**To:** design team
**Subject:** kick-off, powered knee exoskeleton for hire

A rental firm on mountain trails wants a powered exoskeleton that helps both knees on climbs and stairs. Hirers are untrained, and units are dropped, rained on and put on a new person each day. We plan 2,000 sets a year.

**What it must do**
- Give each knee 6 N m lasting and 18 N m peak, and follow a free swing at 720°/s.
- Allow 120° of bend, for squatting.
- Run 8 hours at a mean draw of 9 W. The battery must stay under the 100 Wh cabin-luggage limit, and counter staff must be able to swap it without tools.
- Recognise a stair before the first step is taken.
- Let the wearer cut power to both knees with one hand, then walk home on free knees.

**Limits**
- No more than 3 kg without leg straps.
- No more than 70 mm out from the leg, so that the arms swing clear, and 75 mm out from the back, for coach seats.
- One size, for 500 to 600 mm from belt to knee.
- IP54, from -10 to 40 °C.
- Any cable within reach survives a 100 N pull.
- One million steps per leg at the lasting torque.

**What it must fit**
The firm launders its own leg straps, which are 30 mm hook-and-loop. The set must take them.

**Money and means**
Works cost should stay under 700 euros a set. We have our own assembly hall, a sewing room and a machine shop with lathes, mills and a gear hobber. Regular suppliers cover castings, forgings, sheet metal, extrusions, plastics and rubber moulding, 3D printing, springs, heat treatment, surface finishing, die cutting and circuit boards.

**Design reasoning**

**1. What the straps do to the structure**

The knee torque has to leave each link through two straps. I place the cuffs 111 mm apart on the thigh and 92 mm apart on the shank. At the peak, each thigh cuff carries 18 / 0.111 = 162 N and each shank cuff 18 / 0.092 = 196 N.

Hirers will also leave straps loose. With only the upper shank strap tight, 65 mm below the knee, it carries 18 / 0.065 = 277 N. That force acts at the middle of the leg, 75 mm inward of the shank's structure, so it twists the link with 277 × 0.075 = 20.8 N m. Twist governs the links more than bending does.

**2. A geared motor that fits in 70 mm**

The motor is a bought frameless outer-rotor set giving 0.55 N m lasting and 1.65 N m peak.

- Direct drive would need 6 / 0.55 = 11 times its 10 mm stack, about 109 mm. That breaks the 70 mm limit.
- A 100:1 gear would make the rotor's inertia feel (100/12)² = 69 times larger than a 12:1 gear does. A hirer with a flat battery could hardly swing the knee. It would also need 12,000 rpm.
- A single stepped planetary stage gives 1 + 36 × 66 / (12 × 18) = 12. With 92 % assumed efficiency, the knee gets 6.1 N m lasting and 18.2 N m peak. At 720°/s the motor turns at 1,440 rpm, against 2,160 rpm unloaded at 21.6 V.

The gears sit inside the stator's 45 mm bore. The module then measures 62.5 mm from the pads' edges to the top of the drum. Gears stacked beside the motor would add their 11.5 mm and reach 74 mm. There is no brake, so the knee stays free without power.

**3. Small teeth and one stiff bearing**

At the peak, the fixed ring takes 18 × 11/12 = 16.5 N m at 16.5 mm radius. That is 1,000 N, or 333 N for each of three pinions if they share equally. Over a 6.8 mm face at module 0.5, the root stress is about 333 / (6.8 × 0.5 × 0.31) = 316 MPa, so the gears are hardened steel. To help the sharing, the sun's bearings sit in O-rings and let it float.

One crossed-roller bearing, 30 × 41 × 5, carries the output. The single-strap case tilts it with 277 N × 0.0895 m = 24.8 N m, against its 36 N m rating. With the 277 N itself, the static load is 277 + 2 × 24,800 / 35.5 = 1,674 N, against 2,100 N. That is a factor of 1.25 before shocks, which are still to be worked out.

**4. Flat plates inside plastic skins**

Load-bearing plastic shells would avoid a separate frame, but PC-ABS is about 30 times softer than aluminium. Each link therefore has a 4 mm 7075 spar, and the shells only cover it.

The cost aim decides its form. A flat plate can be turned over for the other leg, so one drawing serves both sides, and both knees use the same actuator. A milled, shaped arm would need left and right versions.

At the upper cuff's holes, 23 mm of the shank spar's 29 mm width remains. The loose-strap twist gives 20,800 / (0.3 × 23 × 4²) = 188 MPa in shear. That equals 326 MPa in tension, above the 275 MPa yield of 6061 and below the 475 MPa of 7075. The holes' edges see more, so this case must be tested. On the thigh it gives 18 / 0.077 × 0.0835 = 19.5 N m, whose stress beside that spar's windows has to be worked out. The shank arm has no lightening windows.

All eight cuffs are one 7075 extrusion, cut 42 mm long. Their 32 × 3.5 mm slots take the firm's straps.

**5. End stops that hirers will hit**

A block on the shank spar runs in a track in the thigh spar. It meets TPU buffers 1.4° inside the 0.6 to 135° range. The lasting torque presses a buffer with 6 / 0.0347 = 173 N, or about 4 MPa. At an assumed stiffness of 50 MPa, its 10 mm give 10 × 4 / 50 = 0.8 mm. The peak would triple that, so metal meets metal after 1 mm, or 1.7° of knee travel. With 2 mm, or 3.3°, the motor could press a knee 1.3° past straight. With 1 mm, metal meets at 2 - 1.7 = 0.3° of bend. That makes a harder stop, which has to be tried on wearers. The block's screws have 0.2 mm of play, which can use up the 0.3°, so the block must be pinned.

**6. Battery on the belt, drivers on the thighs**

Six 18650 cells in series hold 21.6 V × 3.35 Ah = 72 Wh. Eight would hold 96 Wh, still legal, but would charge to 33.6 V. That exceeds the 30 V rating of the button and charging socket.

The cells lie in one layer, three abreast and two end to end, and the pack stands 67 mm out from the back. Two layers would add 19.6 mm and break the 75 mm limit.

The pack hooks in on two toes, swings down 20° onto blade contacts and latches. Sliding the latch back frees it, and a sprung ejector lifts it 4 mm, most of the way off the contacts.

Drivers in the belt box would send three 20 A phase leads and sensor wires down each leg. With the drivers on the thighs, one 7 mm cable carries power and a CAN pair. No wire crosses the knee: a magnet ring on the shank spar faces a sensor on the thigh spar.

When a full pack refuses energy downhill, a 25 ohm resistor takes 26.5² / 25 = 28 W. On a 40 °C day its 14 g heat sink reaches the thermostat's 65 °C in about 14 × 0.9 × 25 / 28 = 11 s, so the 15 s now allowed must be cut. After that, the drivers brake into the motor windings.

**7. Seeing the stair, fitting the hirer**

A camera and laser ranger look down the thigh, 15° forward, through a window in a horn at its top. Each module hangs from the belt on 30 mm webbing with a ladder-lock buckle, which sets the knee height.

**8. Keeping rain out**

A lip seal closes the actuator toward the shank. One bead of sealant closes the driver's room. The box has a foam seam and drains behind baffles. The knee's running gap stays open, but leads only to a drained space with lacquered sensor boards.

**Making**
- **Shells, covers, box and pack:** moulded PC-ABS, V0 grade around the battery. Main walls are 1.5 to 1.8 mm with about 1° draft or more. Openings where steel shuts on steel get 3.2°, which saves slides.
- **Cable plugs:** moulded PA6-GF30, for the latch tongue and cable anchor.
- **Spars and stop seats:** laser-cut 7075 plate, then drilled. The spars are anodised.
- **Housing, carrier, hub and rear cover:** turned with their bearing seats in one chucking, then milled.
- **Gears:** hobbed or broached, hardened, and ground where they run or seat.
- **Cuffs:** extruded, sawn, milled, tumbled and anodised.
- **Belt layers, pads and gaskets:** die-cut. The belt and hip pads are sewn and bound.
- **Small pieces:** latch and ejector moulded in acetal, lip seal in NBR, buffers in TPU; carrier cap and bearing spacer turned; stop block sawn and milled; springs coiled; cell strips stamped; boards etched and populated.
- **Bought:** motors, bearings, cells, connectors, buckles, webbing, cameras, screws and sealant.

**Assembly and service**
1. Bond the output bearing and ring gear into the housing. Add carrier, planets and cap.
2. Bond on the stator, then fit rotor, rear cover and encoder board.
3. Bolt on the thigh spar, bond on the lip seal and bolt on the shank spar.
4. Fit the driver and thigh cover, plug in the leads, lay the sealant and close the shells.
5. Screw on buckle socket and cuffs, and stick on the pads.
6. Weld the cells, wire the pack and weld its case. Build the box and screw it through the belt's face.
7. Close and sew the belt and hook in the pack, switched off. Then thread the hangers over the cables, fit the cables' plugs and plug in both modules.

In service, the pack and each leg module come off separately. A cuff comes off once its glued pad is peeled from the screws. Opening a thigh means cutting and renewing its sealant.

**Check against the brief**

The model that follows lacks six changes asked for here: the pinned stop block, the thicker cuffs, the larger cells, the second stop button, the shorter time on the brake resistor and the braking into the windings below 0 °C. All hold up its release. For the cells, pack and box must be redrawn about 10 mm wider and taller, and need new moulds.

| Target | Verdict |
|---|---|
| 6 and 18 N m | Actuator not shown: 6.1 and 18.2 N m rest on the assumed 92 %, and under 91 % both are missed. Efficiency and heat in the closed drum are to be tested; if either falls short, a stronger motor is needed. Cuffs missed at the peak with one loose strap: slot ends may see an estimated 376 × 277 / 196 = 531 MPa, above the 475 MPa yield. The plates must be 4 mm thick instead of 3: 531 × (3/4)² = 299 MPa in bending. Where the extra 1 mm goes has to be worked out: taken from the foam, it lets a plate run into the other leg's cuff when a knee bends close beside it, and taken from behind, it leaves the shank's straps too little room |
| 720°/s in free swing | Met by calculation: 1,440 rpm, against 1,800 unloaded at an emptied pack's 18 V. Peak torque at that speed needs 226 W a leg, more than the pack's 216 W |
| 120° of bend | Met: the buffers touch at 2° and 133.6° |
| 8 h at 9 W | Met only with new, warm cells: 72 / 9 = 8.0 h. Missed at -10 °C and as cells age. Six 21700 cells of 4.5 Ah must replace them, 21.6 × 4.5 = 97 Wh, and aged packs must be kept for warm days: cold and age, at an assumed fifth each, would together leave 97 × 0.8 × 0.8 = 62 Wh. Both losses are to be tested |
| Under 100 Wh | Met: 72 Wh, or 97 Wh with the larger cells |
| Tool-free swap | Met: one latch |
| Stair recognition | To be tested |
| One-hand stop, free knees | Missed for now: one button cuts both drives, but it is on the pack's upper face, behind the wearer, where reach can't be counted on. A second button that cuts both drives must go on one of the belt's padded ends, its lead inside the padding, and be flat enough to slip through the hip pad with it. Its place has to be worked out, since a closing strap can cover the opposite end on waists under 302 + 375 + 328 = 1,005 mm, and so has its guard against stray presses. The drag of an unpowered knee is to be tested |
| 3 kg | To be weighed: first estimate 2.4 kg, sum of the pieces about 2.7 kg, or 2.9 kg with the changes |
| 70 mm from leg, 75 mm from back | Met: 62.5 and 67 mm, the latter about 70 mm with the larger cells |
| 500 to 600 mm to the knee | To be tested: estimated range 480 to 650 mm |
| IP54, -10 to 40 °C | To be tested. Charging harms the cells below 0 °C, so the drivers must then brake into the windings |
| 100 N cable pull | To be tested: a crimped flange keeps it off the solder |
| One million steps | To be tested. The shank spar's estimated margin is thin, and cuff slot ends may see 376 MPa at the peak, or 212 MPa once thickened |
| 30 mm straps | Met in width: the slots are 32 mm long. Behind the shank's cuffs only about 2 mm is left for the strap's thickness, so the firm's straps are to be tried there |
| Drops | Not shown: the height has to be agreed with the firm, and whole sets dropped from it |
| 2,000 sets a year | Not shown: machine hours for 4,000 actuators have to be worked out, and a source found for grinding and broaching |
| 700 euros | Not costed; all pieces must be priced before release. Shared spars, one actuator and one cuff extrusion serve it |

design.py (build123d, millimetres) builds the pieces and their assembly, and ends with product, the parts list, where each made piece names the folder of its shop programs. Its other words: bodies: what moves as one, the first standing still; joins: how the copies of a body hold; joints: a tree, each at 0 in the pose drawn; after: joints that move first; holds_by: the pair that keeps a setting, or hand, or load; stops: copies that meet at the end of a range; couples: gears, screws, belts and cables; followers: pushed along until they touch; springs: their two ends; cables: drawn only; order: each copy with the way it comes from, and how far; show: about six seconds of the product at work; stands: false if it is held, hung or bolted down; bends: pressed aside as the other moves; yearly: how many are made in a year; spec: the ratings, loads, sizes and flows of such a product; drives: what moves each axis; tolerances: datums, sizes and fits that matter, by piece. Part 1 of 5:

FILE: design.py
"""Powered knee exoskeleton: two leg modules on cables from a padded belt with a battery box."""

import functools
import math

from build123d import *


# ---------------------------------------------------------------- how it lies
# A leg module's own frame: z is the knee axis, +x runs down the leg, +y points backward on the left leg.
LEFT, RIGHT = 1, -1
LEGS = (LEFT, RIGHT)
KNEE_AT = {LEFT: (0, -4), RIGHT: (-1, 113.5)}
THIGH_HEADING = {LEFT: 0, RIGHT: -2.5}
KNEE_BENT = {LEFT: 3, RIGHT: 2}
KNEE_RANGE = (0.6, 135)  # metal stops the knee just short of straight
BOX_AT, BOX_HEADING = (289, 67), 2.3

# ---------------------------------------------------------------- shells and covers
WALL, THIN_WALL = 1.8, 1.5
DRAFT = math.tan(math.radians(1))
SHUT_DRAFT = math.tan(math.radians(3.2))  # where steel shuts on steel
DRUM_R, DRUM_H, DRUM_SEAM = 42.5, 55, 12.5
DRUM_SHOULDER, DRUM_CROWN_R, DRUM_BLEND = (41.6, 49.5), 34.5, 4
DRUM_GAP = 0.7  # between the drum and what swings round it
LIGHT_AT, LIGHT_SIZE = (0, 21), (2, 12)
# Outlines are corners (x, y, radius), anticlockwise; a bevel gives each side's lean over its height.
THIGH_PLAN = [(-238, 27.5, 4), (-238, -40, 7), (-219, -62, 6), (-206, -61, 4), (-200, -38.5, 2), (-8, -40, 4), (-8, -13, 4), (-64, 29.5, 9), (-183, 24.5, 4), (-191, 28, 5)]
THIGH_SHOULDER, THIGH_RIDGE = 22, 38
THIGH_BEVEL = (2, 2.5, 2, 1.5, 7, 1, 5, 5.5, 3.5, 1)
THIGH_TOP = [(-245, 26.7, 0.3), (-170, 29.8, 0.3), (-100, 32.7, 0.8), (-45, 35, 4.5), (0, 36.5, 8)]  # x, height, droop at the front edge
THIGH_SCREWS = [(-50, -26), (-160, -25), (-160, 10), (-222, -31)]
COVER_Z, COVER_RIM, COVER_PLAY = 9.5, 13.8, 0.2
BAY_X, BAY_Y, BAY_TOP = -193, 18.6, 21.05  # the bay for the cable plug
WINDOW_AT, WINDOW_HEADING, WINDOW_W, WINDOW_TOP, WINDOW_T = (-204.2, -49.5), -15, 14, 23, 1.5
CAMERA, CAMERA_Y, CAMERA_Z = (6, 8, 8), -2.4, 18
RANGER, RANGER_Y, RANGER_Z, RANGER_EYES = (3, 3.6, 6.4), 4, 18.6, 4  # VL53L5: its emitter and receiver are 4 apart
MASK, MASK_HOLE = (4.6, 8.4, 0.5), 2.6  # the light-tight gasket between ranger and window
RIB_T, SEAL_GAP, BEAD_W = 1.4, 0.6, 2.6  # the walls that close the thigh's dry room, and the sealant on them
BULKHEAD_ENDS = [(-235.6, 17), (-191.5, 25.2)]  # where it meets the shell
DAM_X, DAM_NOTCH = -41.4, (-17, 6, 27.5)  # the wall toward the knee; its notch for the leads: from y, to y, top
SHANK_PLAN = [(22, -31.5, 3), (178, -27.5, 8), (178, 30, 9), (102, 32.5, 16), (74, 12, 12), (22, 12, 3)]
SHANK_RIM = 5.5
SHANK_CROWN = [(-36, 20.4), (-14, 24), (18, 23.6), (38, 14.5)]  # y, z
NECK_TOP, NECK_END = 34, 88
NECK = [(-28.8, 20), (-19.5, NECK_TOP), (3, NECK_TOP), (10.6, 21.5)]  # y, z of the ridge
SCOOP_AT, SCOOP_R, SCOOP_LEAN = (103, -8), 29, 0.6
SHANK_SLOT_AT, SHANK_SLOT = (158, 11.5), (14, 2.6)
SHANK_SCREWS = [(54, -9), (92, -8), (168, 1)]
DISH_H, DISH_FOOT_R = 12, 41.8
DISH_SCREW_AT, DISH_SEAT, DISH_WELL, DISH_POSTS = (-28.5, 0), 3, 5.4, [(0, -27), (0, 27)]  # the dish bears on the shank spar here
TAP_D, TAP_PILOT, TAP_CLEAR, BOSS_D = 2.9, 2.3, 3.3, 5.8  # ST2.9 screws for plastics
SHELL_CLEAR = 3.1  # close, since these screws centre the shells on the spars
SMALL_TAP_D, SMALL_TAP_L, SMALL_PILOT, SMALL_CLEAR, SMALL_BOSS_D = 2.2, 6.5, 1.7, 2.6, 4.6  # ST2.2
COVER_SEAT = 12.2  # under the heads of the thigh's screws

# ---------------------------------------------------------------- cable plug
PLUG_PLAN = [(-236, 19, 2.4), (-194, 19, 2.4), (-194, 37, 4), (-198, 45.5, 3), (-212, 47.5, 8), (-236, 46, 2.4)]
PLUG_Z, PLUG_SEAM, PLUG_TOP = 9.3, 10.8, 21
PLUG_SCREW_AT, PLUG_SCREW_SEAT, PLUG_STEP = (-229.5, 27), 17, (-226.3, 30.2)  # the screw stands in a step of the corner
POLES_X, POLES_W, POLES_H, POLES_NOSE, SOCKET_FLANGE = -213, 16, 5.6, (13, 6, 3.6), 21  # XT30 (2+2) connector
POLE_XS, PLUG_GASKET_T = {"plus": -5, "minus": 0, "CAN": 5}, 0.6  # its poles, the same on both legs; foam round its nose, squeezed by a third
TONGUE_W, TONGUE_ROOT, BARB, THUMB_PAD = 9, 44, (22, 25.2, 1.1), (28.5, 34.5, 0.9)  # from y, to y, height
SHELF_X, SHELF_END, SHELF_TOP, SHELF_LEAD = (-222, -199), 36, PLUG_Z - 0.15, (1.5, 4)  # under the plug; lead-in: across, along
RUNNER_Y, RUNNER_W, RUNNER_PLAY = (19.8, 33), 1.8, 0.1  # ribs under the plug that straddle the shelf
CABLE_D, CABLE_Y, CABLE_Z = 7, 38, 15
BOOT_NECK, BOOT_LEN = 9, 11
CRADLE_X, CRADLE_Y = (-232, -230), (32.3, 44)  # ribs of shell and lid that the cable's anchor bears on
ANCHOR_FLANGE, ANCHOR_BARREL = (8, 11, 1), (7.8, 6)  # high, wide, thick; across, long

# ---------------------------------------------------------------- spars and cuffs
SPAR_T, SHANK_SPAR_Z, THIGH_SPAR_Z = 4, 5.5, 14
SHANK_SPAR_TOP, THIGH_SPAR_TOP = SHANK_SPAR_Z + SPAR_T, THIGH_SPAR_Z + SPAR_T
THIGH_RING_R, THIGH_ROOT_R, SHANK_HUB_R, SHANK_HUB_BORE = 39.8, 2, 33, 12
THIGH_ARM = [(-20, -32, 2), (-20, -5, 2), (-61, 18.5, 8), (-168, 17, 10), (-186, 8, 10), (-200, -7, 6), (-229, -7, 5), (-229, -37, 5), (-196, -32, 10)]
THIGH_WINDOWS = [(-36.2, 0, 7.4, 8.6, 3.5), (-63.5, -8, 18, 26, 4), (-118, -7.5, 18, 20, 8), (-160, -7, 12, 18, 4), (-219, -19, 12, 14, 4)]  # x, y, length, width, radius
SUPPLY_SLOT_X, SUPPLY_SLOT_PITCH, SUPPLY_SLOT = -134.5, 16, (11, 6)  # room for the pins of the driver's XT30 socket, one slot for each leg
SUPPLY_PEG_X, SUPPLY_PEG_PITCH = -144.5, 11  # its pegs get only drilled holes, since the cuffs twist the spar beside the driver's screws
SHANK_ARM = [(10, -22, 2), (84, -22, 10), (174, -14, 6), (174, 16, 6), (104, 13, 10), (78, 7, 10), (10, 7, 2)]  # solid and of even width, since the cuffs twist it
CUFF_AT = {"thigh": [(-77, -7), (-188, -7)], "shank": [(65, -9), (157, 1)]}  # a link's two cuffs hold the knee's torque as a couple: 162 and 196 N at the peak
LIMB_R, CUFF_WRAP, CUFF_PAD_T, PAD_WRAP = 65, 40, 4, 45  # the limb that a cuff is curved for, and the degrees of it that plate and pad cover
CUFF_L, CUFF_T, CUFF_BACK, CUFF_SEAT, CUFF_PITCH = 42, 3, 3.5, 1.5, 10  # heights of its flat back and of its screws' heads; between these screws
CUFF_SLOT, CUFF_SLOT_Y, CUFF_WINDOW_D, CUFF_WINDOW_X = (32, 3.5), 17, 7, 11  # for a 30 mm hook-and-loop strap; the windows clear the shank's screws
LIMITER, LIMITER_HOLE = (3.2, 8), 8.4  # metal sleeves: the cuff screws clamp no plastic, and the straps have room behind the plates
LIFT = 7.5
BUCKLE_SOCKET_AT, BUCKLE_TAB, BUCKLE_HOLE_PITCH = (-238, -20), (33, 2.4), 16  # tab: holes behind the mouth, thickness
STOP_R, STOP_ANGLE, STOP_BLOCK, STOP_PITCH, STOP_MITRE = 35.5, -32, (7, 14, 8), 7, 20
STOP_TRACK_R, STOP_PAD_R, STOP_PAD, STOP_TAIL = 31.5, 34.7, (5.4, 10, 7.8), (2.2, 3.2, 2.5)  # buffer: across, long, high; its dovetail: neck, end, long
STOP_EARLY, STOP_SQUEEZE = 1.4, 1  # a buffer is met so many degrees inside the range, and gives so many mm before metal meets metal
SEAT_R, SEAT_ARC, SEAT_PIN, SEAT_PIN_R, SEAT_PIN_ANGLES = 32.2, 33, (3, 6), 36, (18, 27.5)  # the seats back the buffers below the spar
M3_CLEAR, M3_SINK, M25_CLEAR = 3.4, 6.8, 2.9

# ---------------------------------------------------------------- knee actuator
MODULE, PRESSURE, BACKLASH = 0.5, 20, 0.05
SUN_TEETH, WHEEL_TEETH, PINION_TEETH, RING_TEETH, SUN_SHIFT, PLANETS = 12, 36, 18, 66, 0.3, 3
RATIO = 1 + WHEEL_TEETH * RING_TEETH / (SUN_TEETH * PINION_TEETH)
PLANET_R = MODULE * (SUN_TEETH + WHEEL_TEETH) / 2
PRESS, BOND, DOWEL_PLAY, REGISTER_PLAY = 0.02, 0.02, 0.05, 0.06  # interference of pressed seats; play of bonded ones, of the dowels in the shank spar, of the rear cover
LEAD = 0.3  # lead-in chamfers
OUTPUT_BEARING, SUN_BEARING, HUB_BEARING = (30, 41, 5), (4, 9, 4), (8, 14, 4)  # crossed-roller RAU3005, 684, MR148
OUTPUT_BEARING_Z, SUN_BEARING_Z, HUB_BEARING_Z = 19.5, 22.2, 44.4
FLOAT, O_CORD, O_GROOVE = 0.06, 1, (0.8, 1.3)  # both rotor bearings sit in O-rings, so that the sun finds the middle of its three planets; groove: over the bearing, wide
WAVE_WASHER, WAVE_ROOM, WAVE_FREE = (11.4, 13.8, 0.15), 0.6, 1  # preloads both rotor bearings
NOSE_D, NOSE_Z, FLANGE_D, FLANGE_TOP, SHOULDER_BORE = 42, 12.5, 72, 23, 38
HOUSING_PCD, OUTPUT_PCD = 56, 22
STATOR_BORE, STATOR_D, STATOR_Z, STACK, COILS, POLES = 45, 62, 26.5, 10, 24, 28
STATOR_SEAT_D, TUBE_TOP, END_WINDING = 47.6, 33.5, 2
AIR_GAP, MAGNET_T, ROTOR_D, ROTOR_Z = 0.5, 1.8, 69.6, 26
ROTOR_BORE = STATOR_D + 2 * (AIR_GAP + MAGNET_T)
RING_Z, RING_W, RING_TIP_D, KEY_PIN, KEY_PIN_Z, KEY_PIN_R, KEY_PLAY = 26.7, 6.8, 32.2, (2, 4), 30, 18.4, 0.1
CARRIER_D, CARRIER_FLOOR, CARRIER_TOP, CARRIER_CORE, CARRIER_HOLLOW = 31.6, 26.2, 38.4, 18, (14, 9)
CARRIER_NECK, JOURNAL_Z = 29.9, 18.5  # relieved below the journal, where the dowels are pressed in
PINION_ROOM, WHEEL_ROOM, WHEEL_ROOM_Z = 5.6, 9.8, 33.4  # radii of the planets' bays
CAP_SCREW_R, CAP_D, CAP_T, CAP_BORE = 12.8, 35, 2.8, 12
PLANET_PIN, DOWEL, DOWEL_DEPTH = (3, 19.8), (3, 8), 5
CAP_THREAD, OUTPUT_THREAD, SUN_RELIEF = (8.2, 9.5), (7, 8.5), (7, 2)  # threads: length, drilled; relief: diameter, depth
THRUST_WASHER, NEEDLE_CAGE, NEEDLE_PLAY = (3.1, 6, 0.3), (3, 5, 9), 0.01  # the raceway is 5 G6, the pin 3 h5
PINION_Z, WHEEL_Z, WHEEL_W, SPLINE_D, SPLINE_BORE, SPLINE_PLAY = 26.5, 34, 4, 9, 8, 0.02
SUN_Z, SUN_W, SUN_BODY_D, SUN_TOP, SUN_NOSE, SUN_LEAD = 33.7, 5, 5, 45, 1.5, 0.5  # the nose finds its bearing before the teeth meet
HUB_BOSS_D, HUB_Z, HUB_SPIGOT, HUB_TOP, HUB_SHOULDER_D = 10, 41.8, 1.4, 44, 9.6
HUB_WINDOWS, HUB_WINDOW_D, HUB_WINDOW_R = 6, 16, 21
ROTOR_MAGNET, ROTOR_MAGNET_Z, MAGNET_SEAT_D = (6, 2.5), 45.9, 6.05
REAR_D, REAR_BORE, REAR_Z, REAR_CEILING, REAR_TOP = 74.5, 70.8, 18.2, 44.7, 46.5
REAR_BOSS_D, REAR_BOSS_TOP, REAR_LIP_D, REAR_CHANNEL = 25, 50.2, 12.4, (14, 0.6)
REAR_SCREW_Z, REAR_THREAD, LEAD_NOTCH = 20.6, (2.5, 6, 7.5), (12, 26)  # thread: size, length, drilled; notch: width, top
LEAD_D, LEAD_PITCH, LEAD_Z = 1.6, 3.5, 24.2  # the phase leads
SPACER_BORE, SPACER_D, SEAL_BORE, SEAL_D, SEAL_LIP_D, SEAL_SQUEEZE = 30.1, 32.4, 41.1, 46, 48.6, 0.6
JOINT_MAGNET = (51, 63, 1.5)
SENSOR_BOARD, SENSOR_HOLE_PITCH, JOINT_SENSOR_X = (24, 13, 1), 19, -31.5
ENCODER_BEAD = (2, 1.6)  # sealant along the rotor's encoder board: wide, high
DRIVER_AT, DRIVER_BOARD, DRIVER_HOLES, DRIVER_Z = (-102, -7.5), (92, 48, 1.6), (85, 41), 19
HEAT_PAD_AT, HEAT_PAD = (-90, -8), (34, 40, 1.2)  # squeezed to 1 by the driver board
VISION_AT, VISION = (-192, -21), (21, 17.5, 3.5)

# ---------------------------------------------------------------- battery box; -x is up when it is worn
BOX_Z, BOX_SEAM, BOX_FLANGE_TOP = 9.5, 13, 15.5
BOX_FLANGE = (109, 171, 8)
BOX_FRONT, BOX_BACK, BOX_W, BOX_TOP, BOX_LEAN = -50, 52.5, 160, 65, 4.6
BOX_PROFILE = [(-56, 28), (8, 62), (20, BOX_TOP), (34, BOX_TOP), (58, 40)]  # x, z of the cheeks
DECK_Z, POCKET_BACK, POCKET_W = 30, 19, 144
BOX_SCREWS = [(x, y) for x in (-40, 10) for y in (-62, 62)]
# The pack's two toes are hooked under bridges at the deck's upper edge; it is then swung down over keys and contacts until it latches
PIVOT, PACK_SWING, TOE_YS, TOE_W, TOE_T, TOE_HOOK, TOE_PLAY = (-46.6, 26.5), 20, (-50, 50), 10, 2.4, 2.4, 0.15  # x, z of a bridge's inner edge
WELL_END, WELL_Z = -39, 22.8  # the toes' blind wells
KEY_AT, KEY, KEY_LEAD = [(-4, -63), (-4, 63)], (14, 6.4, 10), (2, 3.2, 2, 0.6)  # ribs that lead the pack, and each side's lean
EJECTOR_AT, EJECTOR_D, EJECTOR_FLANGE, EJECTOR_TRAVEL, COLLAR_Z = (10, 50), 9, 12, 4, 26.2
EJECTOR_SPRING_D, EJECTOR_WIRE, EJECTOR_FREE, EJECTOR_COILS = 5.5, 0.8, 27, 14  # 24 N pressed, 14 N out
INLET_X, INLET_Y, INLET, INLET_SLOPE, GROMMET_RIM = -16, 66, (26, 10), 30, 1.5  # slots for the leg cables
DRAIN_YS, DRAIN, BAFFLE_X, BAFFLE = (-50, 50), (4, 0.8), 49.2, (16, 4)  # at the end that is lowest when worn, each behind a rib; wide, high
SEAM_STRIP, SEAM_STRIP_IN, SEAM_STRIP_END = (2, 2.5), 2.8, 45  # foam under the housing's flange, squeezed by a third: wide, high; from the edge; to x
SINK_AT, SINK, SINK_BASE, SINK_LAND, SINK_FIN, SINK_FIN_YS = (36, -58.5), (22, 30, 25), 2.5, 4, 1.6, (6.6, 14.2)  # the brake resistor's heat sink, clear of pack and antenna
SINK_HOLES, BRAKE_PLUG = [(7.5, 10.4), (-1, -10.4)], (16, -39)  # in the sink's base; on the main board
RESISTOR, RESISTOR_TAB, RESISTOR_HOLE_X, RESISTOR_LEADS = (9, 10, 4.5), (6.5, 1.3), 5, (4, 5.08)  # TO-220; tab: long, thick; leads: long, pitch
THERMOSTAT, THERMAL_FUSE = (15, 3.6, 7), (5, 2.4, 4.2)
MAIN_AT, MAIN_BOARD, MAIN_HOLES, MAIN_Z = (-6, 0), (80, 84, 1.6), (72, 76), 16
BLADES_AT, BLADES, BLADE_YS, BLADE_PIN_D, BLADE, SOCKET_W = (3, 0), (8, 22), (-8, -4, 0, 4, 8), 1.8, (5, 0.8, 5.3), 10  # near the latch; blade: wide, thick, over the deck
BLADE_SCREWS = [(8, -15.5), (8, 15.5)]  # hold both boards beside the contacts
GASKET, GASKET_SEAT = (18, 32, 3), 2  # foam round the contacts, and the depth of its recess
PACK_Z, PACK_SEAM, PACK_TOP, PACK_PLAY, PACK_EDGE, PACK_FRONT_R, PACK_BEVEL = 30, 31.8, 67, 0.4, 2.5, 6, (9, 21)  # bevel: from x, at degrees
BUTTON_Y, JACK_Y, PORT_Z, PORT_D, PORT_L = 32, 5, 40, 8, 12
LATCH_W, LATCH_NOSE, LATCH_BACK, LATCH_Z, LATCH_TOP, LATCH_TRAVEL = 44, 16, 26, 60, 66.6, 3.2
LATCH_DROP = 3.6  # it is fitted from inside: in, up, and forward
SLIDER_W, SLIDER_Z, SLIDER_TOP, GUIDE_BACK, GUIDE_SCREW_AT = 52, 57, 63, 34, (28, 31)
SPRING_D, SPRING_WIRE, SPRING_SEAT, SPRING_FREE, SPRING_COILS = 4, 0.5, 22.8, 13.5, 9
CELL_D, CELL_L, CELL_X, CELL_PITCH, CELL_Z = 18.4, 65, -16.9, 19.6, 54.7  # 18650
SPACER_Y, SPACER_T, SPACER_RIM = (21, 54), 3, 1.25
CUSHION, CUSHION_Z = (50, 8, 5), 57.5  # foam at the cells' ends, squeezed to 3.5 by the case
STRIP_T, STRIP_W, TAB_L, FOLD_R = 0.3, 8, 12, 0.25
PLUS_RING, THERMISTOR, THERMISTOR_Y = (10.5, 17.5, 0.25), (4, 8, 1), 32
PACK_BOARD_AT, PACK_BOARD, PACK_HOLES, PACK_BOARD_Z = (-10, 0), (44, 96, 1.6), (36, 88), 36.2
PACK_PADS, CELL_WIRE_D = {"minus": (-10, -42), "plus": (8, 42)}, 1.7  # on the pack board
PACK_SOCKETS = {"charger": (-25.5, 2, 2), "button": (-16.6, 4, 1.25), "taps": (-6, 5, 1.25), "heat 2": (13.6, 2, 1.25), "heat 1": (21.2, 2, 1.25)}  # side entry, along its free edge: y, poles, pitch

# ---------------------------------------------------------------- belt, pads and straps
CLOTH, PADDING, BINDING_T, BINDING_W = 1, 6, 0.5, 7
STITCH_IN, STITCH, BAR_TACK = 4.6, (0.8, 0.25), (1.6, 0.5)  # the seam that holds a binding: from the edge; wide, deep; a row of close stitches: wide, high
LINING_Z = BINDING_T
FOAM_Z, FACE_Z = LINING_Z + CLOTH, LINING_Z + CLOTH + PADDING
BELT_MID = FOAM_Z + PADDING / 2
WING_END = 328
BELT_HALF = [(49, 83, 20), (10, 135, 90), (-16, WING_END, 22), (-95, WING_END, 26), (-65, 150, 200)]
# A fold: a point (x, y) where it starts, the heading in which it rolls, its angle (up is positive) and its radius.
WING_FOLDS = {LEFT: [(-35, -144, -52, 158, 10)], RIGHT: [(-35, 168, 65, 145, 15)]}
CHANNEL = [(INLET_X, INLET_Y - 6), (INLET_X, 96), (-74, 290), (-74, WING_END + 4)]  # the cable's way in the padding
WEBBING_T, STRAP_W, STRAP_L, STRAP_ROOT = 1, 38, 375, (-50, 302)
STRAP_FOLDS = {LEFT: [(34, 0, -8, -150, 22), (109, 0, 6, -55, 14), (210, 0, -6, 185, 12)], RIGHT: [(58, 0, 17, -153, 5), (96, 0, 52, -45, 5), (153, 0, 52, 139, 5), (212, 0, 15, 47, 6)]}
LOOP_W, LOOP_Y, LOOP_X, LOOP_SEWN = 25, 50, -100, -44
PAD_PLAN = [(-116, -16, 22), (-84, -28, 90), (66, -60, 55), (115, -20, 45), (102, 43, 42), (-70, 55, 70), (-116, 24, 26)]
PAD_T, PAD_SLOT = 4, ((-38, 0), (-4, 6), 9)
KEEPER_AT, KEEPER = (49, -8), (100, 25)  # under the pad; the belt's wing passes through it
TACK_AT, TACK, TACK_HEADING, STRAP_HEM = (-90, 9), (15, 50), -9, 10  # the band across the pad's lower end; the belt straps' doubled ends
PAD_LIES = {LEFT: ((-70, -121, 12.5), (-17, 5, 0)), RIGHT: ((-37, 240, 21.5), (7, -3, 4))}  # place; heading, pitch, roll
PANEL_PLAN = [(-70, 45, 4), (-77, 10, 60), (-73, -24, 3), (-5, -40, 3), (66, 40, 3)]
PANEL_RISE, PANEL_SLOPE, PANEL_RIDGE, PANEL_ARCH_R, HEM_W = 24, 14, 8, 40, 9
HANGER_W, SLEEVE_T, HANGER_IN_SLEEVE, CABLE_IN_SLEEVE, TAIL_GAP, TAIL_STATIONS = 30, 0.6, -2.2, 2.2, 1.6, 11  # heights over the sleeve's middle; from the hanger to its tail, and how far that reaches
# The sleeves: x, y, z, width, height, and how far the outer edge is tipped up, from the mouth toward the pad.
SLEEVE_ROWS = {
    LEFT: [(-277, 19, 14, 42, 21, 0), (-270, -4, 14, 39, 19, 15), (-259, -30, 14.5, 34, 14, 42), (-244.5, -57.5, 14.5, 34, 14, 42), (-220, -78, 13.5, 36, 15, 28), (-194, -97, 11, 39, 16, 12), (-166, -110, 8.5, 45, 15, 0)],
    RIGHT: [(-276, 163, 10.5, 42, 20, 0), (-255, 188, 10.5, 42, 20, 0), (-230, 212, 10, 45, 19, 0), (-203, 236, 10.5, 50, 20, 0), (-180, 249, 9.5, 58, 17, 0), (-156, 255, 8.6, 60, 14, 0), (-133, 254, 9, 58, 13, 0)],
}
SLEEVE_SEAM = (4, 3, 0.8)  # along it, on top on the left and underneath on the right: from the middle, wide, high
SLEEVE_END = (-50, -14, 48, 13)  # under the pad: x, y, width, height
BUCKLE_W, BUCKLE_H, BUCKLE_BASE, BUCKLE_DEEP, BUCKLE_SLOT, BUCKLE_BAR, BUCKLE_WALL, BUCKLE_RING = 36, 8, 20, 25.5, 3.8, 3.6, 1.4, 6.5  # side-release buckle for 30 mm webbing
BUCKLE_LIES = {LEFT: ((-318, 77.5, 18.5), (243, 3, -72)), RIGHT: ((-242, 100, 0.2), (138, 0, 0))}
HANGER_SLACK = {LEFT: [((-301, 52, 17), (0.55, 0.35, -0.75)), ((-289, 39, 12.5), (0.85, 0.4, -0.3))], RIGHT: [((-264, 124, 11.5), (0.7, 0.7, -0.1)), ((-276, 143, 11), (0.9, 0.1, -0.4))]}  # point, across

LOW = (Align.CENTER, Align.CENTER, Align.MIN)
HIGH = (Align.CENTER, Align.CENTER, Align.MAX)


# ================================================================ helpers
def polar(r, angle):
    return r * math.cos(math.radians(angle)), r * math.sin(math.radians(angle))


def circle_of(r, count, start=0):
    return [polar(r, start + k * 360 / count) for k in range(count)]


def grid_of(centre, pitch):
    return [(centre[0] + i * pitch[0] / 2, centre[1] + j * pitch[1] / 2) for i in (-1, 1) for j in (-1, 1)]


def oblong(x0, x1, y0, y1, r):
    return [(x0, y0, r), (x1, y0, r), (x1, y1, r), (x0, y1, r)]


def inset(corners, by):
    """The outline with its sides moved inward, all alike or each by its own amount."""
    by = by if isinstance(by, (tuple, list)) else [by] * len(corners)
    out = []
    for k, (x, y, r) in enumerate(corners):
        a, b = (Vector(x, y) - Vector(corners[k - 1][:2])).normalized(), (Vector(corners[(k + 1) % len(corners)][:2]) - Vector(x, y)).normalized()
        turn = a.cross(b).Z
        p = Vector(x, y) + (b * by[k - 1] - a * by[k]) / turn
        out.append((p.X, p.Y, max(r - math.copysign(min(by[k - 1], by[k]), turn), 0.5)))
    return out


def rim(corners, z=0):
    """The outline as a wire at height z."""
    arcs = []
    for k, (x, y, r) in enumerate(corners):
        p = Vector(x, y, z)
        a, b = (Vector(*corners[k - 1][:2], z) - p).normalized(), (Vector(*corners[(k + 1) % len(corners)][:2], z) - p).normalized()
        half = math.acos(a.dot(b)) / 2
        arcs.append((p + a * (r / math.tan(half)), p + (a + b).normalized() * (r / math.sin(half) - r), p + b * (r / math.tan(half))))
    return Wire([e for k, arc in enumerate(arcs) for e in (Edge.make_line(arcs[k - 1][2], arc[0]), Edge.make_three_point_arc(*arc))])


def drafted(corners, *levels):
    """A solid through the outline at levels (z, inset)."""
    return Solid.make_loft([rim(inset(corners, by), z) for z, by in levels], ruled=True)


def slab(corners, z, thick):
    return Solid.extrude(Face(rim(corners, z)), (0, 0, thick))


def tapered(corners, z0, z1, slope=DRAFT):
    """The outline at z0, narrowing toward z1."""
    return drafted(corners, *sorted([(z0, 0), (z1, abs(z1 - z0) * slope)]))


def post(at, d, z0, z1, slope=DRAFT / 2):
    """A boss or core pin, d across at z0, that widens toward z1."""
    return Solid.make_cone(d / 2, d / 2 + abs(z1 - z0) * slope, abs(z1 - z0), Plane((*at, z0), z_dir=(0, 0, z1 - z0))) if slope else Solid.make_cylinder(d / 2, abs(z1 - z0), Plane((*at, min(z0, z1))))


def spun(profile):
    """A solid of revolution about z from (diameter, z) corners."""
    return Solid.revolve(Face(Wire.make_polygon([(d / 2, 0, z) for d, z in profile])), 360, Axis.Z)


def prism(points, plane, length):
    """A polygon on a plane, drawn out to both sides."""
    return Solid.extrude(Face(Wire.make_polygon([plane.from_local_coords((*p, -length / 2)) for p in points])), plane.z_dir * length)


def ring(bore, outer, z0, z1, edge=0):
    if not edge:
        return spun([(bore, z0), (outer, z0), (outer, z1), (bore, z1)])
    return spun([(bore + 2 * edge, z0), (outer - 2 * edge, z0), (outer, z0 + edge), (outer, z1 - edge), (outer - 2 * edge, z1), (bore + 2 * edge, z1), (bore, z1 - edge), (bore, z0 + edge)])


def drilled(at, d, z0, z1, point=140):
    """A blind hole from z0 to z1 with the drill's point."""
    tip = z1 + math.copysign(d / 2 / math.tan(math.radians(point / 2)), z1 - z0)
    return Pos(*at) * spun([(0, z0), (d, z0), (d, z1), (0, tip)])


def tapped(at, d, pitch, z0, thread, depth):
    """A blind tapped hole: thread and drilled depth are signed lengths from z0."""
    return Pos(*at) * spun([(0, z0), (d, z0), (d, z0 + thread), (d - pitch, z0 + thread), (d - pitch, z0 + depth), (0, z0 + depth + math.copysign((d - pitch) / 2 / math.tan(math.radians(70)), depth))])


def sunk(at, z0, z1):
    """A hole for an M3 countersunk screw whose head lies in the face z0."""
    cone = math.copysign((M3_SINK - M3_CLEAR) / 2, z1 - z0)
    return Pos(*at) * spun([(0, z0), (M3_SINK, z0), (M3_CLEAR, z0 + cone), (M3_CLEAR, z1), (0, z1)])


def handed(part, leg):
    return part if leg == LEFT else part.mirror(Plane.XZ)


def gear_face(teeth, shift=0, thinned=BACKLASH, tip=None, root=None, phase=0):
    """Involute teeth, the first on the x axis; phase turns them by that share of a pitch."""
    pitch_r, angle = MODULE * teeth / 2, math.radians(PRESSURE)
    base, tip, root = pitch_r * math.cos(angle), tip or pitch_r + MODULE * (1 + shift), root or pitch_r - MODULE * (1.25 - shift)
    involute = lambda a: math.tan(a) - a
    half = lambda r: math.degrees((MODULE * (math.pi / 2 + 2 * shift * math.tan(angle)) - thinned) / (2 * pitch_r) + involute(angle) - involute(math.acos(min(base / r, 1))))
    foot, edges = max(base, root), []
    radii = (foot, (foot + tip) / 2, tip)
    for k in range(teeth):
        a, step = (k + phase) * 360 / teeth, 360 / teeth
        edges += [Edge.make_three_point_arc(*[polar(r, a - half(r)) for r in radii]), Edge.make_three_point_arc(*[polar(tip, a + s * half(tip)) for s in (-1, 0, 1)]), Edge.make_three_point_arc(*[polar(r, a + half(r)) for r in radii[::-1]])]
        edges.append(Edge.make_three_point_arc(polar(root, a + half(foot)), polar(root, a + step / 2), polar(root, a + step - half(foot))))
        if foot > root:
            edges += [Edge.make_line(polar(foot, b), polar(root, b)) for b in (a + half(foot), a + step - half(foot))]
    return Face(Wire(edges))


def toothed(face, z, width):
    return Solid.extrude(Pos(0, 0, z) * face, (0, 0, width))


def fold_frame(fold, mid):
    return Location((fold[0], fold[1], mid), (0, 0, fold[2]))


def fold_length(fold):
    return math.radians(abs(fold[3])) * fold[4]


def fold_move(fold, mid, share=1):
    """Where cloth goes that has passed that share of a fold."""
    up, frame = math.copysign(fold[4], fold[3]), fold_frame(fold, mid)
    return frame * Pos(0, 0, up) * Rot(0, -fold[3] * share, 0) * Pos(-fold_length(fold) * share, 0, -up) * frame.inverse()


def folded_frame(point, folds, mid):
    """The move that takes a point of the flat cloth to where it lies."""
    move = Location()
    for fold in folds:
        share = (fold_frame(fold, mid).inverse() * Pos(*point)).position.X / fold_length(fold)
        if share <= 0:
            break
        move *= fold_move(fold, mid, min(share, 1))
        if share < 1:
            break
    return move


def folded(flat, chains, mid):
    """Flat cloth laid in folds; each chain of folds leads away from the part that stays flat."""
    def parted(solids, frame, s):
        beyond = frame * Solid.make_box(2000, 2000, 200, Plane((s, -1000, -100)))
        return [p for solid in solids for p in Compound([solid]).cut(beyond).solids()], [p for solid in solids for p in (Compound([solid]) & beyond or Compound([])).solids()]

    base, parts = flat.solids(), []
    for folds in chains:
        move, rest = Location(), None
        for fold in folds:
            frame, length, steps = fold_frame(fold, mid), fold_length(fold), max(round(abs(fold[3]) / 12), 3)
            before, after = parted(base if rest is None else rest, frame, 0)
            base, parts = (before, parts) if rest is None else (base, parts + [move * p for p in before])
            zones, rest = parted(after, frame, length)
            for zone in zones:
                cuts = [(zone & frame * Face.make_rect(2000, 2000, Plane.YZ.offset(length * k / steps))).faces()[0].outer_wire() for k in range(steps + 1)]
                parts.append(Solid.make_loft([move * fold_move(fold, mid, k / steps) * cut for k, cut in enumerate(cuts)]))
            move *= fold_move(fold, mid)
        parts += [move * p for p in rest]
    return Part(base[0].fuse(*base[1:], *parts, glue=True, tol=1e-4).solids())


def lying(place, angles):
    """A place from a point and heading, pitch and roll."""
    return Pos(*place) * Rot(0, 0, angles[0]) * Rot(0, angles[1], 0) * Rot(angles[2], 0, 0)


def point_of(place, *point):
    return (place * Pos(*point)).position


def way_of(place, *way):
    return point_of(place, *way) - place.position


# ================================================================ thigh link
@functools.cache
def thigh_skin(wall=0.0):
    """Thigh link and drum in one; with a wall, the room inside."""
    foot, lean = DRUM_SEAM - bool(wall), (THIGH_SHOULDER - DRUM_SEAM) * SHUT_DRAFT
    with BuildPart() as link:
        add(drafted(THIGH_PLAN, (foot, wall), (THIGH_SHOULDER, wall + lean), (THIGH_RIDGE, [wall + lean + b for b in THIGH_BEVEL])))
        crowns = [Edge.make_spline([(x, y, z - wall - droop * ((y - 2) / 42) ** 2) for y in (-70, -40, -10, 15, 40)]) for x, z, droop in THIGH_TOP]
        add(Solid.extrude(Face(Shell.make_loft([Wire([c]) for c in crowns]).faces()[0].wrapped), (0, 0, 40)), mode=Mode.SUBTRACT)
        if not wall:
            fillet(max(link.faces(), key=lambda f: f.area * (f.center().Z > THIGH_SHOULDER)).edges(), 1.5)
    with BuildPart() as drum:
        with BuildSketch(Plane.XZ) as section:
            Polygon((0, foot), (DRUM_R - wall, foot), (DRUM_SHOULDER[0] - wall, DRUM_SHOULDER[1] - wall / 2), (DRUM_CROWN_R - wall / 3, DRUM_H - wall), (0, DRUM_H - wall), align=None)
            fillet([v for v in section.vertices() if v.X > 1 and v.Y > THIGH_RIDGE], 4 - wall)
        revolve(axis=Axis.Z)
        barrel = drum.part
        add(link.part)
        if not wall:  # the link flows into the drum
            fillet([e for e in new_edges(barrel, link.part, combined=drum.part) if e.center().Z > DRUM_SEAM + 1], DRUM_BLEND)
    return drum.part


WINDOW = Location((*WINDOW_AT, 0), (0, 0, WINDOW_HEADING))  # x looks out of the horn
PANE = Pos(-WINDOW_T / 2, 0) * Rot(90, 90, 0)


def thigh_openings():
    """The plug's bay, the sensors' window and the slit of the status light."""
    return [
        tapered(oblong(-242, BAY_X + 0.5, BAY_Y - 0.5, 34, 1.2), DRUM_SEAM - 1, BAY_TOP, SHUT_DRAFT),
        WINDOW * tapered(oblong(-2.9, 3, -WINDOW_W / 2 - 0.15, WINDOW_W / 2 + 0.15, 0.8), DRUM_SEAM - 1, WINDOW_TOP, SHUT_DRAFT),
        Pos(*LIGHT_AT) * slab(oblong(-LIGHT_SIZE[0] / 2, LIGHT_SIZE[0] / 2, -LIGHT_SIZE[1] / 2, LIGHT_SIZE[1] / 2, 0.8), DRUM_H - WALL - 0.5, WALL + 0.5),
    ]


def thigh_top(x):
    (x0, z0, _), (x1, z1, _) = THIGH_TOP[0], THIGH_TOP[-2]
    return z0 + (z1 - z0) * (x - x0) / (x1 - x0)


def bay_wall(side=THIGH_PLAN[0][1] + 2):
    """The line of the wall round the plug's bay, out to y = side."""
    x, y, end, thick = BAY_X + 0.1, BAY_Y - 0.1, THIGH_PLAN[0][0], RIB_T
    return [(end, y - thick, 0.5), (x + thick, y - thick, 1 + thick), (x + thick, side, 0.5), (x, side, 0.5), (x, y, 1), (end, y, 0.5)]


def across_thigh(thick):
    return oblong(DAM_X - thick / 2, DAM_X + thick / 2, -DRUM_R, DRUM_R / 2, 0.5)


def dam_notch(thick):
    return tapered(oblong(DAM_X - thick / 2, DAM_X + thick / 2, *DAM_NOTCH[:2], 0.5), THIGH_SPAR_TOP, DAM_NOTCH[2])


@functools.cache
def make_thigh_shell_left():
    with BuildPart() as shell:
        add(thigh_skin())
        add(thigh_skin(WALL), mode=Mode.SUBTRACT)
        with BuildPart():  # walls that hang from the roof, over the cover's bulkhead and over the spar
            add(tapered(bay_wall(), THIGH_TOP[1][1], BAY_TOP + SEAL_GAP, DRAFT / 2))
            add(tapered(across_thigh(RIB_T), THIGH_RIDGE, THIGH_SPAR_TOP + SEAL_GAP, DRAFT / 2))
            add(dam_notch(BEAD_W), mode=Mode.SUBTRACT)
            add(thigh_skin(WALL / 2), mode=Mode.INTERSECT)
        for at in THIGH_SCREWS:
            add(post(at, BOSS_D, THIGH_SPAR_TOP, THIGH_RIDGE) & thigh_skin(WALL / 2))
            add(post(at, TAP_PILOT + 0.15, THIGH_SPAR_TOP, min(thigh_top(at[0]) - WALL, 30), -DRAFT / 2), mode=Mode.SUBTRACT)
        add(thigh_openings(), mode=Mode.SUBTRACT)
    return shell.part


def make_thigh_shell_right():
    return handed(make_thigh_shell_left(), RIGHT)


def thigh_tray(wall=0.0):
    """The tray that closes the thigh link toward the leg; with a wall, its hollow."""
    floor, top, edge = COVER_Z + wall, COVER_RIM + bool(wall), WALL + COVER_PLAY + wall
    lean = (top - floor) * SHUT_DRAFT
    with BuildPart() as tray:
        add(drafted(THIGH_PLAN, (floor, edge + lean), (top, edge)))
        add(post((0, 0), 2 * (DRUM_R + DRUM_GAP + wall), top, floor, SHUT_DRAFT), mode=Mode.SUBTRACT)
        add(tapered(oblong(-250, BAY_X + 0.3 + wall, BAY_Y - 0.3 - wall, 40, 1 + wall), floor, top, SHUT_DRAFT), mode=Mode.SUBTRACT)
    return tray.part


def socket_notch():
    return tapered(oblong(POLES_X - POLES_W / 2 - 0.6, POLES_X + POLES_W / 2 + 0.6, BAY_Y - 3, BAY_Y + 1, 0.8), BAY_TOP + 1, COVER_Z + THIN_WALL, 2 * DRAFT)


CUFF_HOLES = [(0, s * CUFF_PITCH / 2) for s in (-1, 1)]


def cuff_holes(link):
    return [(x + dx, y + dy) for x, y in CUFF_AT[link] for dx, dy in CUFF_HOLES]


BUCKLE_HOLES = [(BUCKLE_SOCKET_AT[0] + BUCKLE_TAB[0], BUCKLE_SOCKET_AT[1] + s * BUCKLE_HOLE_PITCH / 2) for s in (-1, 1)]
CAMERA_BACK = -WINDOW_T / 2 - 3.2 - CAMERA[0]


def plug_shelf():
    """Bears the plug's underside and its runners, so that a tug on the cable reaches neither barb nor contacts."""
    root, bottom, (x0, x1), (across, along) = BAY_Y - 2.2, SHELF_TOP - THIN_WALL, SHELF_X, SHELF_LEAD
    plan = [(x0, root, 0.6), (x1, root, 0.6), (x1, SHELF_END - along, 2), (x1 - across, SHELF_END, 0.8), (x0 + across, SHELF_END, 0.8), (x0, SHELF_END - along, 2)]
    return [tapered(plan, SHELF_TOP, bottom, SHUT_DRAFT), slab(oblong(*SHELF_X, root, BAY_Y - 0.3, 0.6), SHELF_TOP, COVER_Z - SHELF_TOP)]


@functools.cache
def make_thigh_cover_left():
    floor = COVER_Z + THIN_WALL
    with BuildPart() as cover:
        add(thigh_tray())
        add(thigh_tray(THIN_WALL), mode=Mode.SUBTRACT)
        with BuildPart():  # bulkhead round the plug, from one wall of the shell to the other
            add(tapered(bay_wall(BULKHEAD_ENDS[1][1] - 0.4), COVER_RIM, BAY_TOP, DRAFT / 2))
            add(tapered(inset(THIGH_PLAN, WALL + 2 * COVER_PLAY), COVER_RIM, BAY_TOP, SHUT_DRAFT), mode=Mode.INTERSECT)
        add(socket_notch(), mode=Mode.SUBTRACT)
        add(plug_shelf())
        add(WINDOW * tapered(oblong(CAMERA_BACK - 1.4, CAMERA_BACK + 0.06, -WINDOW_W / 2, CAMERA_Y + CAMERA[1] / 2 + 0.6, 0.6), floor, WINDOW_TOP - 0.5, DRAFT / 2))  # carries the camera
        for at in THIGH_SCREWS:
            add(post(at, 8.6, THIGH_SPAR_Z, floor, DRAFT))
            add([post(at, 6, COVER_SEAT, COVER_Z, DRAFT), post(at, SHELL_CLEAR, COVER_SEAT, THIGH_SPAR_Z, 0)], mode=Mode.SUBTRACT)
        add([post(at, LIMITER_HOLE, COVER_Z, floor, DRAFT) for at in cuff_holes("thigh")], mode=Mode.SUBTRACT)
        for at in BUCKLE_HOLES:
            add(post(at, 6.4, THIGH_SPAR_Z, floor, DRAFT))
            add(post(at, M3_CLEAR, COVER_Z, THIGH_SPAR_Z, DRAFT), mode=Mode.SUBTRACT)
    return cover.part


def make_thigh_cover_right():
    return handed(make_thigh_cover_left(), RIGHT)


HOUSING_HOLES, OUTPUT_HOLES, DOWEL_HOLES = circle_of(HOUSING_PCD / 2, 6, 30), circle_of(OUTPUT_PCD / 2, 6, 30), circle_of(OUTPUT_PCD / 2, 2)
JOINT_SENSOR_HOLES = [(JOINT_SENSOR_X, s * SENSOR_HOLE_PITCH / 2) for s in (-1, 1)]
DRIVER_SCREWS = grid_of(DRIVER_AT, DRIVER_HOLES)
SUPPLY_SLOTS = [(SUPPLY_SLOT_X, DRIVER_AT[1] + leg * SUPPLY_SLOT_PITCH / 2) for leg in LEGS]
SUPPLY_PEGS = [(SUPPLY_PEG_X, y + s * SUPPLY_PEG_PITCH / 2) for _, y in SUPPLY_SLOTS for s in (-1, 1)]
STOP_HOLES = [tuple(point_of(Rot(0, 0, STOP_ANGLE), STOP_R, s * STOP_PITCH / 2))[:2] for s in (-1, 1)]
# A buffer's frame is turned about the knee axis until its y is square to the block's mitred end, and points away from the block.
STOP_FACE = point_of(Rot(0, 0, -STOP_MITRE), STOP_R, STOP_BLOCK[1] / 2).Y
STOP_ENDS = [Rot(0, 0, STOP_ANGLE + KNEE_RANGE[0] + STOP_EARLY - STOP_MITRE) * Rot(180, 0, 0), Rot(0, 0, STOP_ANGLE + KNEE_RANGE[1] - STOP_EARLY + STOP_MITRE)]  # straight, bent
SEAT_HOLES = [polar(SEAT_PIN_R, a) for a in SEAT_PIN_ANGLES]
SEAT_PINS = [tuple(point_of(end, *at))[:2] for end in STOP_ENDS for at in SEAT_HOLES]


def buffer_plan(inner=0.0, outer=0.0, front=0.0):
    """A buffer with its dovetail; with room at its sides, its pocket."""
    x0, x1, y0, y1 = STOP_PAD_R - STOP_PAD[0] / 2 - inner, STOP_PAD_R + STOP_PAD[0] / 2 + outer, STOP_FACE - front, STOP_FACE + STOP_PAD[1]
    neck, end, length = STOP_TAIL
    tail = [(STOP_PAD_R + s * w / 2, y, 0.5) for s, w, y in ((1, neck, y1), (1, end, y1 + length), (-1, end, y1 + length), (-1, neck, y1))]
    return [(x0, y0, 0.5), (x1, y0, 0.5), (x1, y1, 0.5), *tail, (x0, y1, 0.5)]


def track_end():
    """What is cut away at an end of the stop block's track: up to the metal land, and the buffer's pocket beside it."""
    with BuildSketch() as end:
        with Locations((STOP_TRACK_R, STOP_FACE + STOP_SQUEEZE)):
            Rectangle(2 * STOP_BLOCK[0], 2 * STOP_BLOCK[0], align=(Align.MIN, Align.MAX))
        add(Face(rim(buffer_plan(STOP_PAD_R - STOP_PAD[0] / 2 - STOP_TRACK_R, 0.3, 1))))
    return end.sketch

def thigh_spar_face():
    """The spar as it leaves the laser, without its round holes."""
    first, last = STOP_ANGLE + KNEE_RANGE[0] + STOP_EARLY - STOP_MITRE, STOP_ANGLE + KNEE_RANGE[1] - STOP_EARLY + STOP_MITRE
    with BuildSketch() as track:  # where the stop block runs
        open_arc = (first + STOP_MITRE / 2, (first + last) / 2, last - STOP_MITRE / 2)
        Polygon((0, 0), polar(STOP_PAD_R, first), polar(STOP_PAD_R, open_arc[0]), *[polar(2 * THIGH_RING_R, a) for a in open_arc], polar(STOP_PAD_R, open_arc[-1]), polar(STOP_PAD_R, last), align=None)
        Circle(STOP_TRACK_R, mode=Mode.SUBTRACT)
    with BuildSketch() as face:
        Circle(THIGH_RING_R)
        add(Face(rim(THIGH_ARM)))
        fillet(face.vertices().filter_by_position(Axis.X, -THIGH_RING_R, 0), THIGH_ROOT_R)  # where the arm leaves the ring
        add([track.sketch, *[end * track_end() for end in STOP_ENDS]], mode=Mode.SUBTRACT)
        for x, y, length, width, r in THIGH_WINDOWS:
            with Locations((x, y)):
                RectangleRounded(length, width, r, mode=Mode.SUBTRACT)
        with Locations(*SUPPLY_SLOTS):
            SlotOverall(*SUPPLY_SLOT, rotation=90, mode=Mode.SUBTRACT)
    return face.sketch


@functools.cache
def make_thigh_spar():  # turned over for the right leg
    with BuildPart() as spar:
        extrude(thigh_spar_face(), amount=SPAR_T, dir=(0, 0, 1))
        for d, places in ((NOSE_D, [(0, 0)]), (M3_CLEAR, HOUSING_HOLES), (SHELL_CLEAR, THIGH_SCREWS), (3, cuff_holes("thigh") + BUCKLE_HOLES), (SEAT_PIN[0], SEAT_PINS + SUPPLY_PEGS), (2.5, DRIVER_SCREWS), (2, JOINT_SENSOR_HOLES)):
            with Locations(*places):
                Cylinder(d / 2, SPAR_T, align=LOW, mode=Mode.SUBTRACT)
    return spar.part


# Where the leads cross the dam: y, z, diameter.
DAM_LEADS = {"rotor encoder": (-14.3, 24.5, 1.2), "light": (-11.8, 25.8, 1), "joint encoder": (0, 19.6, 1.2), **{k: (k * LEAD_PITCH, LEAD_Z, LEAD_D) for k in (-1, 0, 1)}}


@functools.cache
def make_thigh_seal_left():  # one bead of sealant closes the driver's room: round the cover's rim, over the bulkhead, and round spar and leads at the dam
    floor, top = COVER_Z + THIN_WALL, BAY_TOP + SEAL_GAP
    knee = post((0, 0), 2 * (DRUM_R + DRUM_GAP), COVER_Z, THIGH_SPAR_Z, 0)
    with BuildPart() as bead:
        add(slab(THIGH_PLAN, COVER_RIM, SEAL_GAP))
        add([thigh_tray(THIN_WALL), Pos(0, 0, SPAR_T) * knee, slab(oblong(-250, BAY_X + 2, BAY_Y - 2, 40, 1), COVER_Z, BAY_TOP)], mode=Mode.SUBTRACT)
        add(slab(bay_wall(), BAY_TOP, SEAL_GAP))
        add([post(at, BEAD_W, COVER_RIM, top, 0) for at in BULKHEAD_ENDS])
        add([slab(across_thigh(BEAD_W), COVER_RIM, THIGH_SPAR_TOP + SEAL_GAP - COVER_RIM) - knee, dam_notch(BEAD_W)])
        add(thigh_skin(WALL), mode=Mode.INTERSECT)
        add(slab(across_thigh(BEAD_W), floor, COVER_RIM - floor) & thigh_tray(THIN_WALL))  # under the spar
        add(slab(oblong(POLES_X - SOCKET_FLANGE / 2, POLES_X + SOCKET_FLANGE / 2, BAY_Y - 1.9, BAY_Y - 0.6, 0.5), floor, top - floor))  # behind the socket's flange
        add(WINDOW * slab(oblong(-WINDOW_T / 2 - RIB_T, 0, -WINDOW_W / 2 + 0.2, WINDOW_W / 2 - 0.2, 0.3), COVER_RIM, SEAL_GAP))  # along the window's foot
        add([make_thigh_cover_left(), make_contact_socket(), make_contact_plug(), Pos(0, 0, THIGH_SPAR_Z) * make_thigh_spar(), WINDOW * PANE * make_sensor_window()], mode=Mode.SUBTRACT)
        for y, z, d in DAM_LEADS.values():
            with Locations((DAM_X, y, z)):
                Cylinder(d / 2, 2 * BEAD_W, rotation=(0, 90, 0), mode=Mode.SUBTRACT)
    return bead.part


def make_thigh_seal_right():
    return handed(make_thigh_seal_left(), RIGHT)


# ================================================================ shank link
@functools.cache
def shank_skin(wall=0.0):
    foot = SHANK_RIM - bool(wall)
    with BuildPart() as paddle:
        add(drafted(SHANK_PLAN, (foot, wall), (NECK_TOP, wall + 2 * DRAFT * (NECK_TOP - foot))))
        with BuildSketch(Plane.YZ) as above:
            Polygon(*[(y, z - wall) for y, z in SHANK_CROWN], (SHANK_CROWN[-1][0], 60), (SHANK_CROWN[0][0], 60), align=None)
            fillet([v for v in above.vertices() if abs(v.X) < 30], 25 - wall)
        extrude(amount=200, mode=Mode.SUBTRACT)
        if not wall:
            crown = [e for f in paddle.faces() if f.normal_at().Z > 0.5 for e in f.edges()]
            fillet([e for e in crown if crown.count(e) == 1], 1.2)
    with BuildPart() as ridge:
        (y0, z0), (y1, top), (y2, _), (y3, z3) = NECK
        with BuildSketch(Plane.YZ.offset(SHANK_PLAN[0][0] + 5)) as section:
            Polygon((y0 + wall, 12), (y3 - wall, 12), (y3 - wall, z3 - wall / 3), (y2 - wall / 2, top - wall), (y1 + wall / 2, top - wall), (y0 + wall, z0 - wall / 3), align=None)
            fillet(section.vertices().group_by(Axis.Y)[-1], 3.5 - wall)
        extrude(amount=NECK_END - SHANK_PLAN[0][0] - 5)
        add(post(SCOOP_AT, 2 * (SCOOP_R + 1.2 * wall - SCOOP_LEAN * (SHANK_CROWN[1][1] - foot)), foot, NECK_TOP + 1, SCOOP_LEAN), mode=Mode.SUBTRACT)
    with BuildPart() as link:
        add([paddle.part, ridge.part])
        add(post((0, 0), 2 * (DRUM_R + DRUM_GAP + wall), foot - 1, NECK_TOP + 1, DRAFT), mode=Mode.SUBTRACT)
    return link.part


SLOT_PLANE = Plane((SHANK_SLOT_AT[0], 27.6, SHANK_SLOT_AT[1]), x_dir=(1, 0, 0), z_dir=(0, 1, 0))


def shank_openings():
    """The spar's way through the neck, and the drain slot near the end."""
    return [
        tapered(oblong(30, 47.5, -23.4, 8.2, 0.8), SHANK_RIM - 1, SHANK_SPAR_TOP + 0.4, SHUT_DRAFT),
        SLOT_PLANE.location * tapered(oblong(-SHANK_SLOT[0] / 2, SHANK_SLOT[0] / 2, -SHANK_SLOT[1] / 2, SHANK_SLOT[1] / 2, 1.1), 4, 0),
    ]


@functools.cache
def make_shank_shell_left():
    with BuildPart() as shell:
        add(shank_skin())
        add(shank_skin(WALL), mode=Mode.SUBTRACT)
        for at in SHANK_SCREWS:
            add(post(at, BOSS_D, SHANK_SPAR_TOP, NECK_TOP) & shank_skin(WALL / 2))
            add(post(at, TAP_PILOT + 0.15, SHANK_SPAR_TOP, 30 if at[0] < 60 else 22, -DRAFT / 2), mode=Mode.SUBTRACT)
        add(shank_openings(), mode=Mode.SUBTRACT)
    return shell.part


def make_shank_shell_right():
    return handed(make_shank_shell_left(), RIGHT)


def dish_notch():
    return tapered(oblong(15, 60, SHANK_PLAN[0][1] - 0.3, SHANK_PLAN[-1][1] + 0.6, 1), DISH_H + 1, SHANK_RIM, SHUT_DRAFT)


def dish(wall=0.0):
    with BuildPart() as bowl:
        add(post((0, 0), 2 * (DISH_FOOT_R - wall), wall, DISH_H + bool(wall), (DRUM_R - DISH_FOOT_R) / DISH_H))
        fillet(bowl.edges().group_by(Axis.Z)[0], 2.6 - wall)
    return bowl.part


@functools.cache
def make_shank_cover_left():
    with BuildPart() as cover:
        add(slab(SHANK_PLAN, SHANK_RIM - THIN_WALL, THIN_WALL))
        with BuildPart():  # lip that nests in the shell
            add(drafted(SHANK_PLAN, (SHANK_RIM, WALL + COVER_PLAY), (SHANK_RIM + 2, WALL + COVER_PLAY + 0.1)))
            add(drafted(SHANK_PLAN, (SHANK_RIM, WALL + COVER_PLAY + 1.2), (SHANK_RIM + 2, WALL + COVER_PLAY + 1.1)), mode=Mode.SUBTRACT)
            Cylinder(DRUM_R + 5, DISH_H, align=LOW, mode=Mode.SUBTRACT)
        add(dish())
        add([dish(WALL), dish_notch() & post((0, 0), 2 * DRUM_R + 2, 0, 20, 0)], mode=Mode.SUBTRACT)
        add([post(DISH_SCREW_AT, DISH_WELL + 2 * THIN_WALL, SHANK_SPAR_Z, WALL, DRAFT)] + [post(at, 2 * THIN_WALL, SHANK_SPAR_Z, WALL, DRAFT) for at in DISH_POSTS])
        add(post(DISH_SCREW_AT, DISH_WELL, DISH_SEAT, 0, DRAFT), mode=Mode.SUBTRACT)
        for d, places in ((SHELL_CLEAR, SHANK_SCREWS), (LIMITER_HOLE, cuff_holes("shank")), (M25_CLEAR, [DISH_SCREW_AT])):
            with Locations(*places):
                Cylinder(d / 2, DISH_H, align=LOW, mode=Mode.SUBTRACT)
    return cover.part


def make_shank_cover_right():
    return handed(make_shank_cover_left(), RIGHT)


def shank_spar_face():
    with BuildSketch() as face:
        Circle(SHANK_HUB_R)
        add(Face(rim(SHANK_ARM)))
        with Locations(Rot(0, 0, STOP_ANGLE) * Pos(STOP_R - STOP_BLOCK[0] / 2, 0)):  # lobe under the stop block
            RectangleRounded(2 * STOP_BLOCK[0] + 0.6, STOP_BLOCK[1] + 2, 3)
        Circle(SHANK_HUB_BORE / 2, mode=Mode.SUBTRACT)
    return face.sketch


def make_shank_spar():  # turned over for the right leg
    with BuildPart() as spar:
        extrude(shank_spar_face(), amount=SPAR_T, dir=(0, 0, 1))
        for d, places in ((M3_CLEAR, OUTPUT_HOLES + STOP_HOLES), (SHELL_CLEAR, SHANK_SCREWS), (3, cuff_holes("shank")), (2.5, [DISH_SCREW_AT]), (DOWEL[0] + DOWEL_PLAY, DOWEL_HOLES)):
            with Locations(*places):
                Cylinder(d / 2, SPAR_T, align=LOW, mode=Mode.SUBTRACT)
    return spar.part


def make_stop_block():  # runs in the thigh spar's track
    width, length, height = STOP_BLOCK
    mitre = width / 2 * math.tan(math.radians(STOP_MITRE))
    with BuildPart() as block:
        with BuildSketch():
            Polygon(*[(i * width / 2, j * (length / 2 + i * mitre)) for i, j in ((-1, -1), (1, -1), (1, 1), (-1, 1))], align=None)
        extrude(amount=height)
        with GridLocations(0, STOP_PITCH, 1, 2):
            Cylinder(3 / 2, height, align=LOW, mode=Mode.SUBTRACT)
    return block.part


def stop_seat_face():
    with BuildSketch() as face:
        Circle(THIGH_RING_R)
        Circle(SEAT_R, mode=Mode.SUBTRACT)
        Polygon((0, 0), polar(2 * THIGH_RING_R, -STOP_MITRE / 2), polar(2 * THIGH_RING_R, SEAT_ARC), align=None, mode=Mode.INTERSECT)
        add(track_end(), mode=Mode.SUBTRACT)
    return face.sketch


def make_stop_seat():  # pinned and bonded under the thigh spar, either way up
    with BuildPart() as seat:
        extrude(stop_seat_face(), amount=SPAR_T, dir=(0, 0, 1))
        with Locations(*SEAT_HOLES):
            Cylinder(SEAT_PIN[0] / 2, SPAR_T, align=LOW, mode=Mode.SUBTRACT)
    return seat.part


def make_stop_pad():  # polyurethane, 95 Shore A: 4 MPa at the rated torque, squeezed by a tenth of its length at the most
    with BuildPart() as buffer:
        add(drafted(buffer_plan(), (-STOP_PAD[2] / 2, STOP_PAD[2] / 2 * DRAFT), (0, 0), (STOP_PAD[2] / 2, STOP_PAD[2] / 2 * DRAFT)))
    return buffer.part


LIMB_Z = -LIFT - LIMB_R * math.cos(math.radians(PAD_WRAP / 2))  # the limb's axis
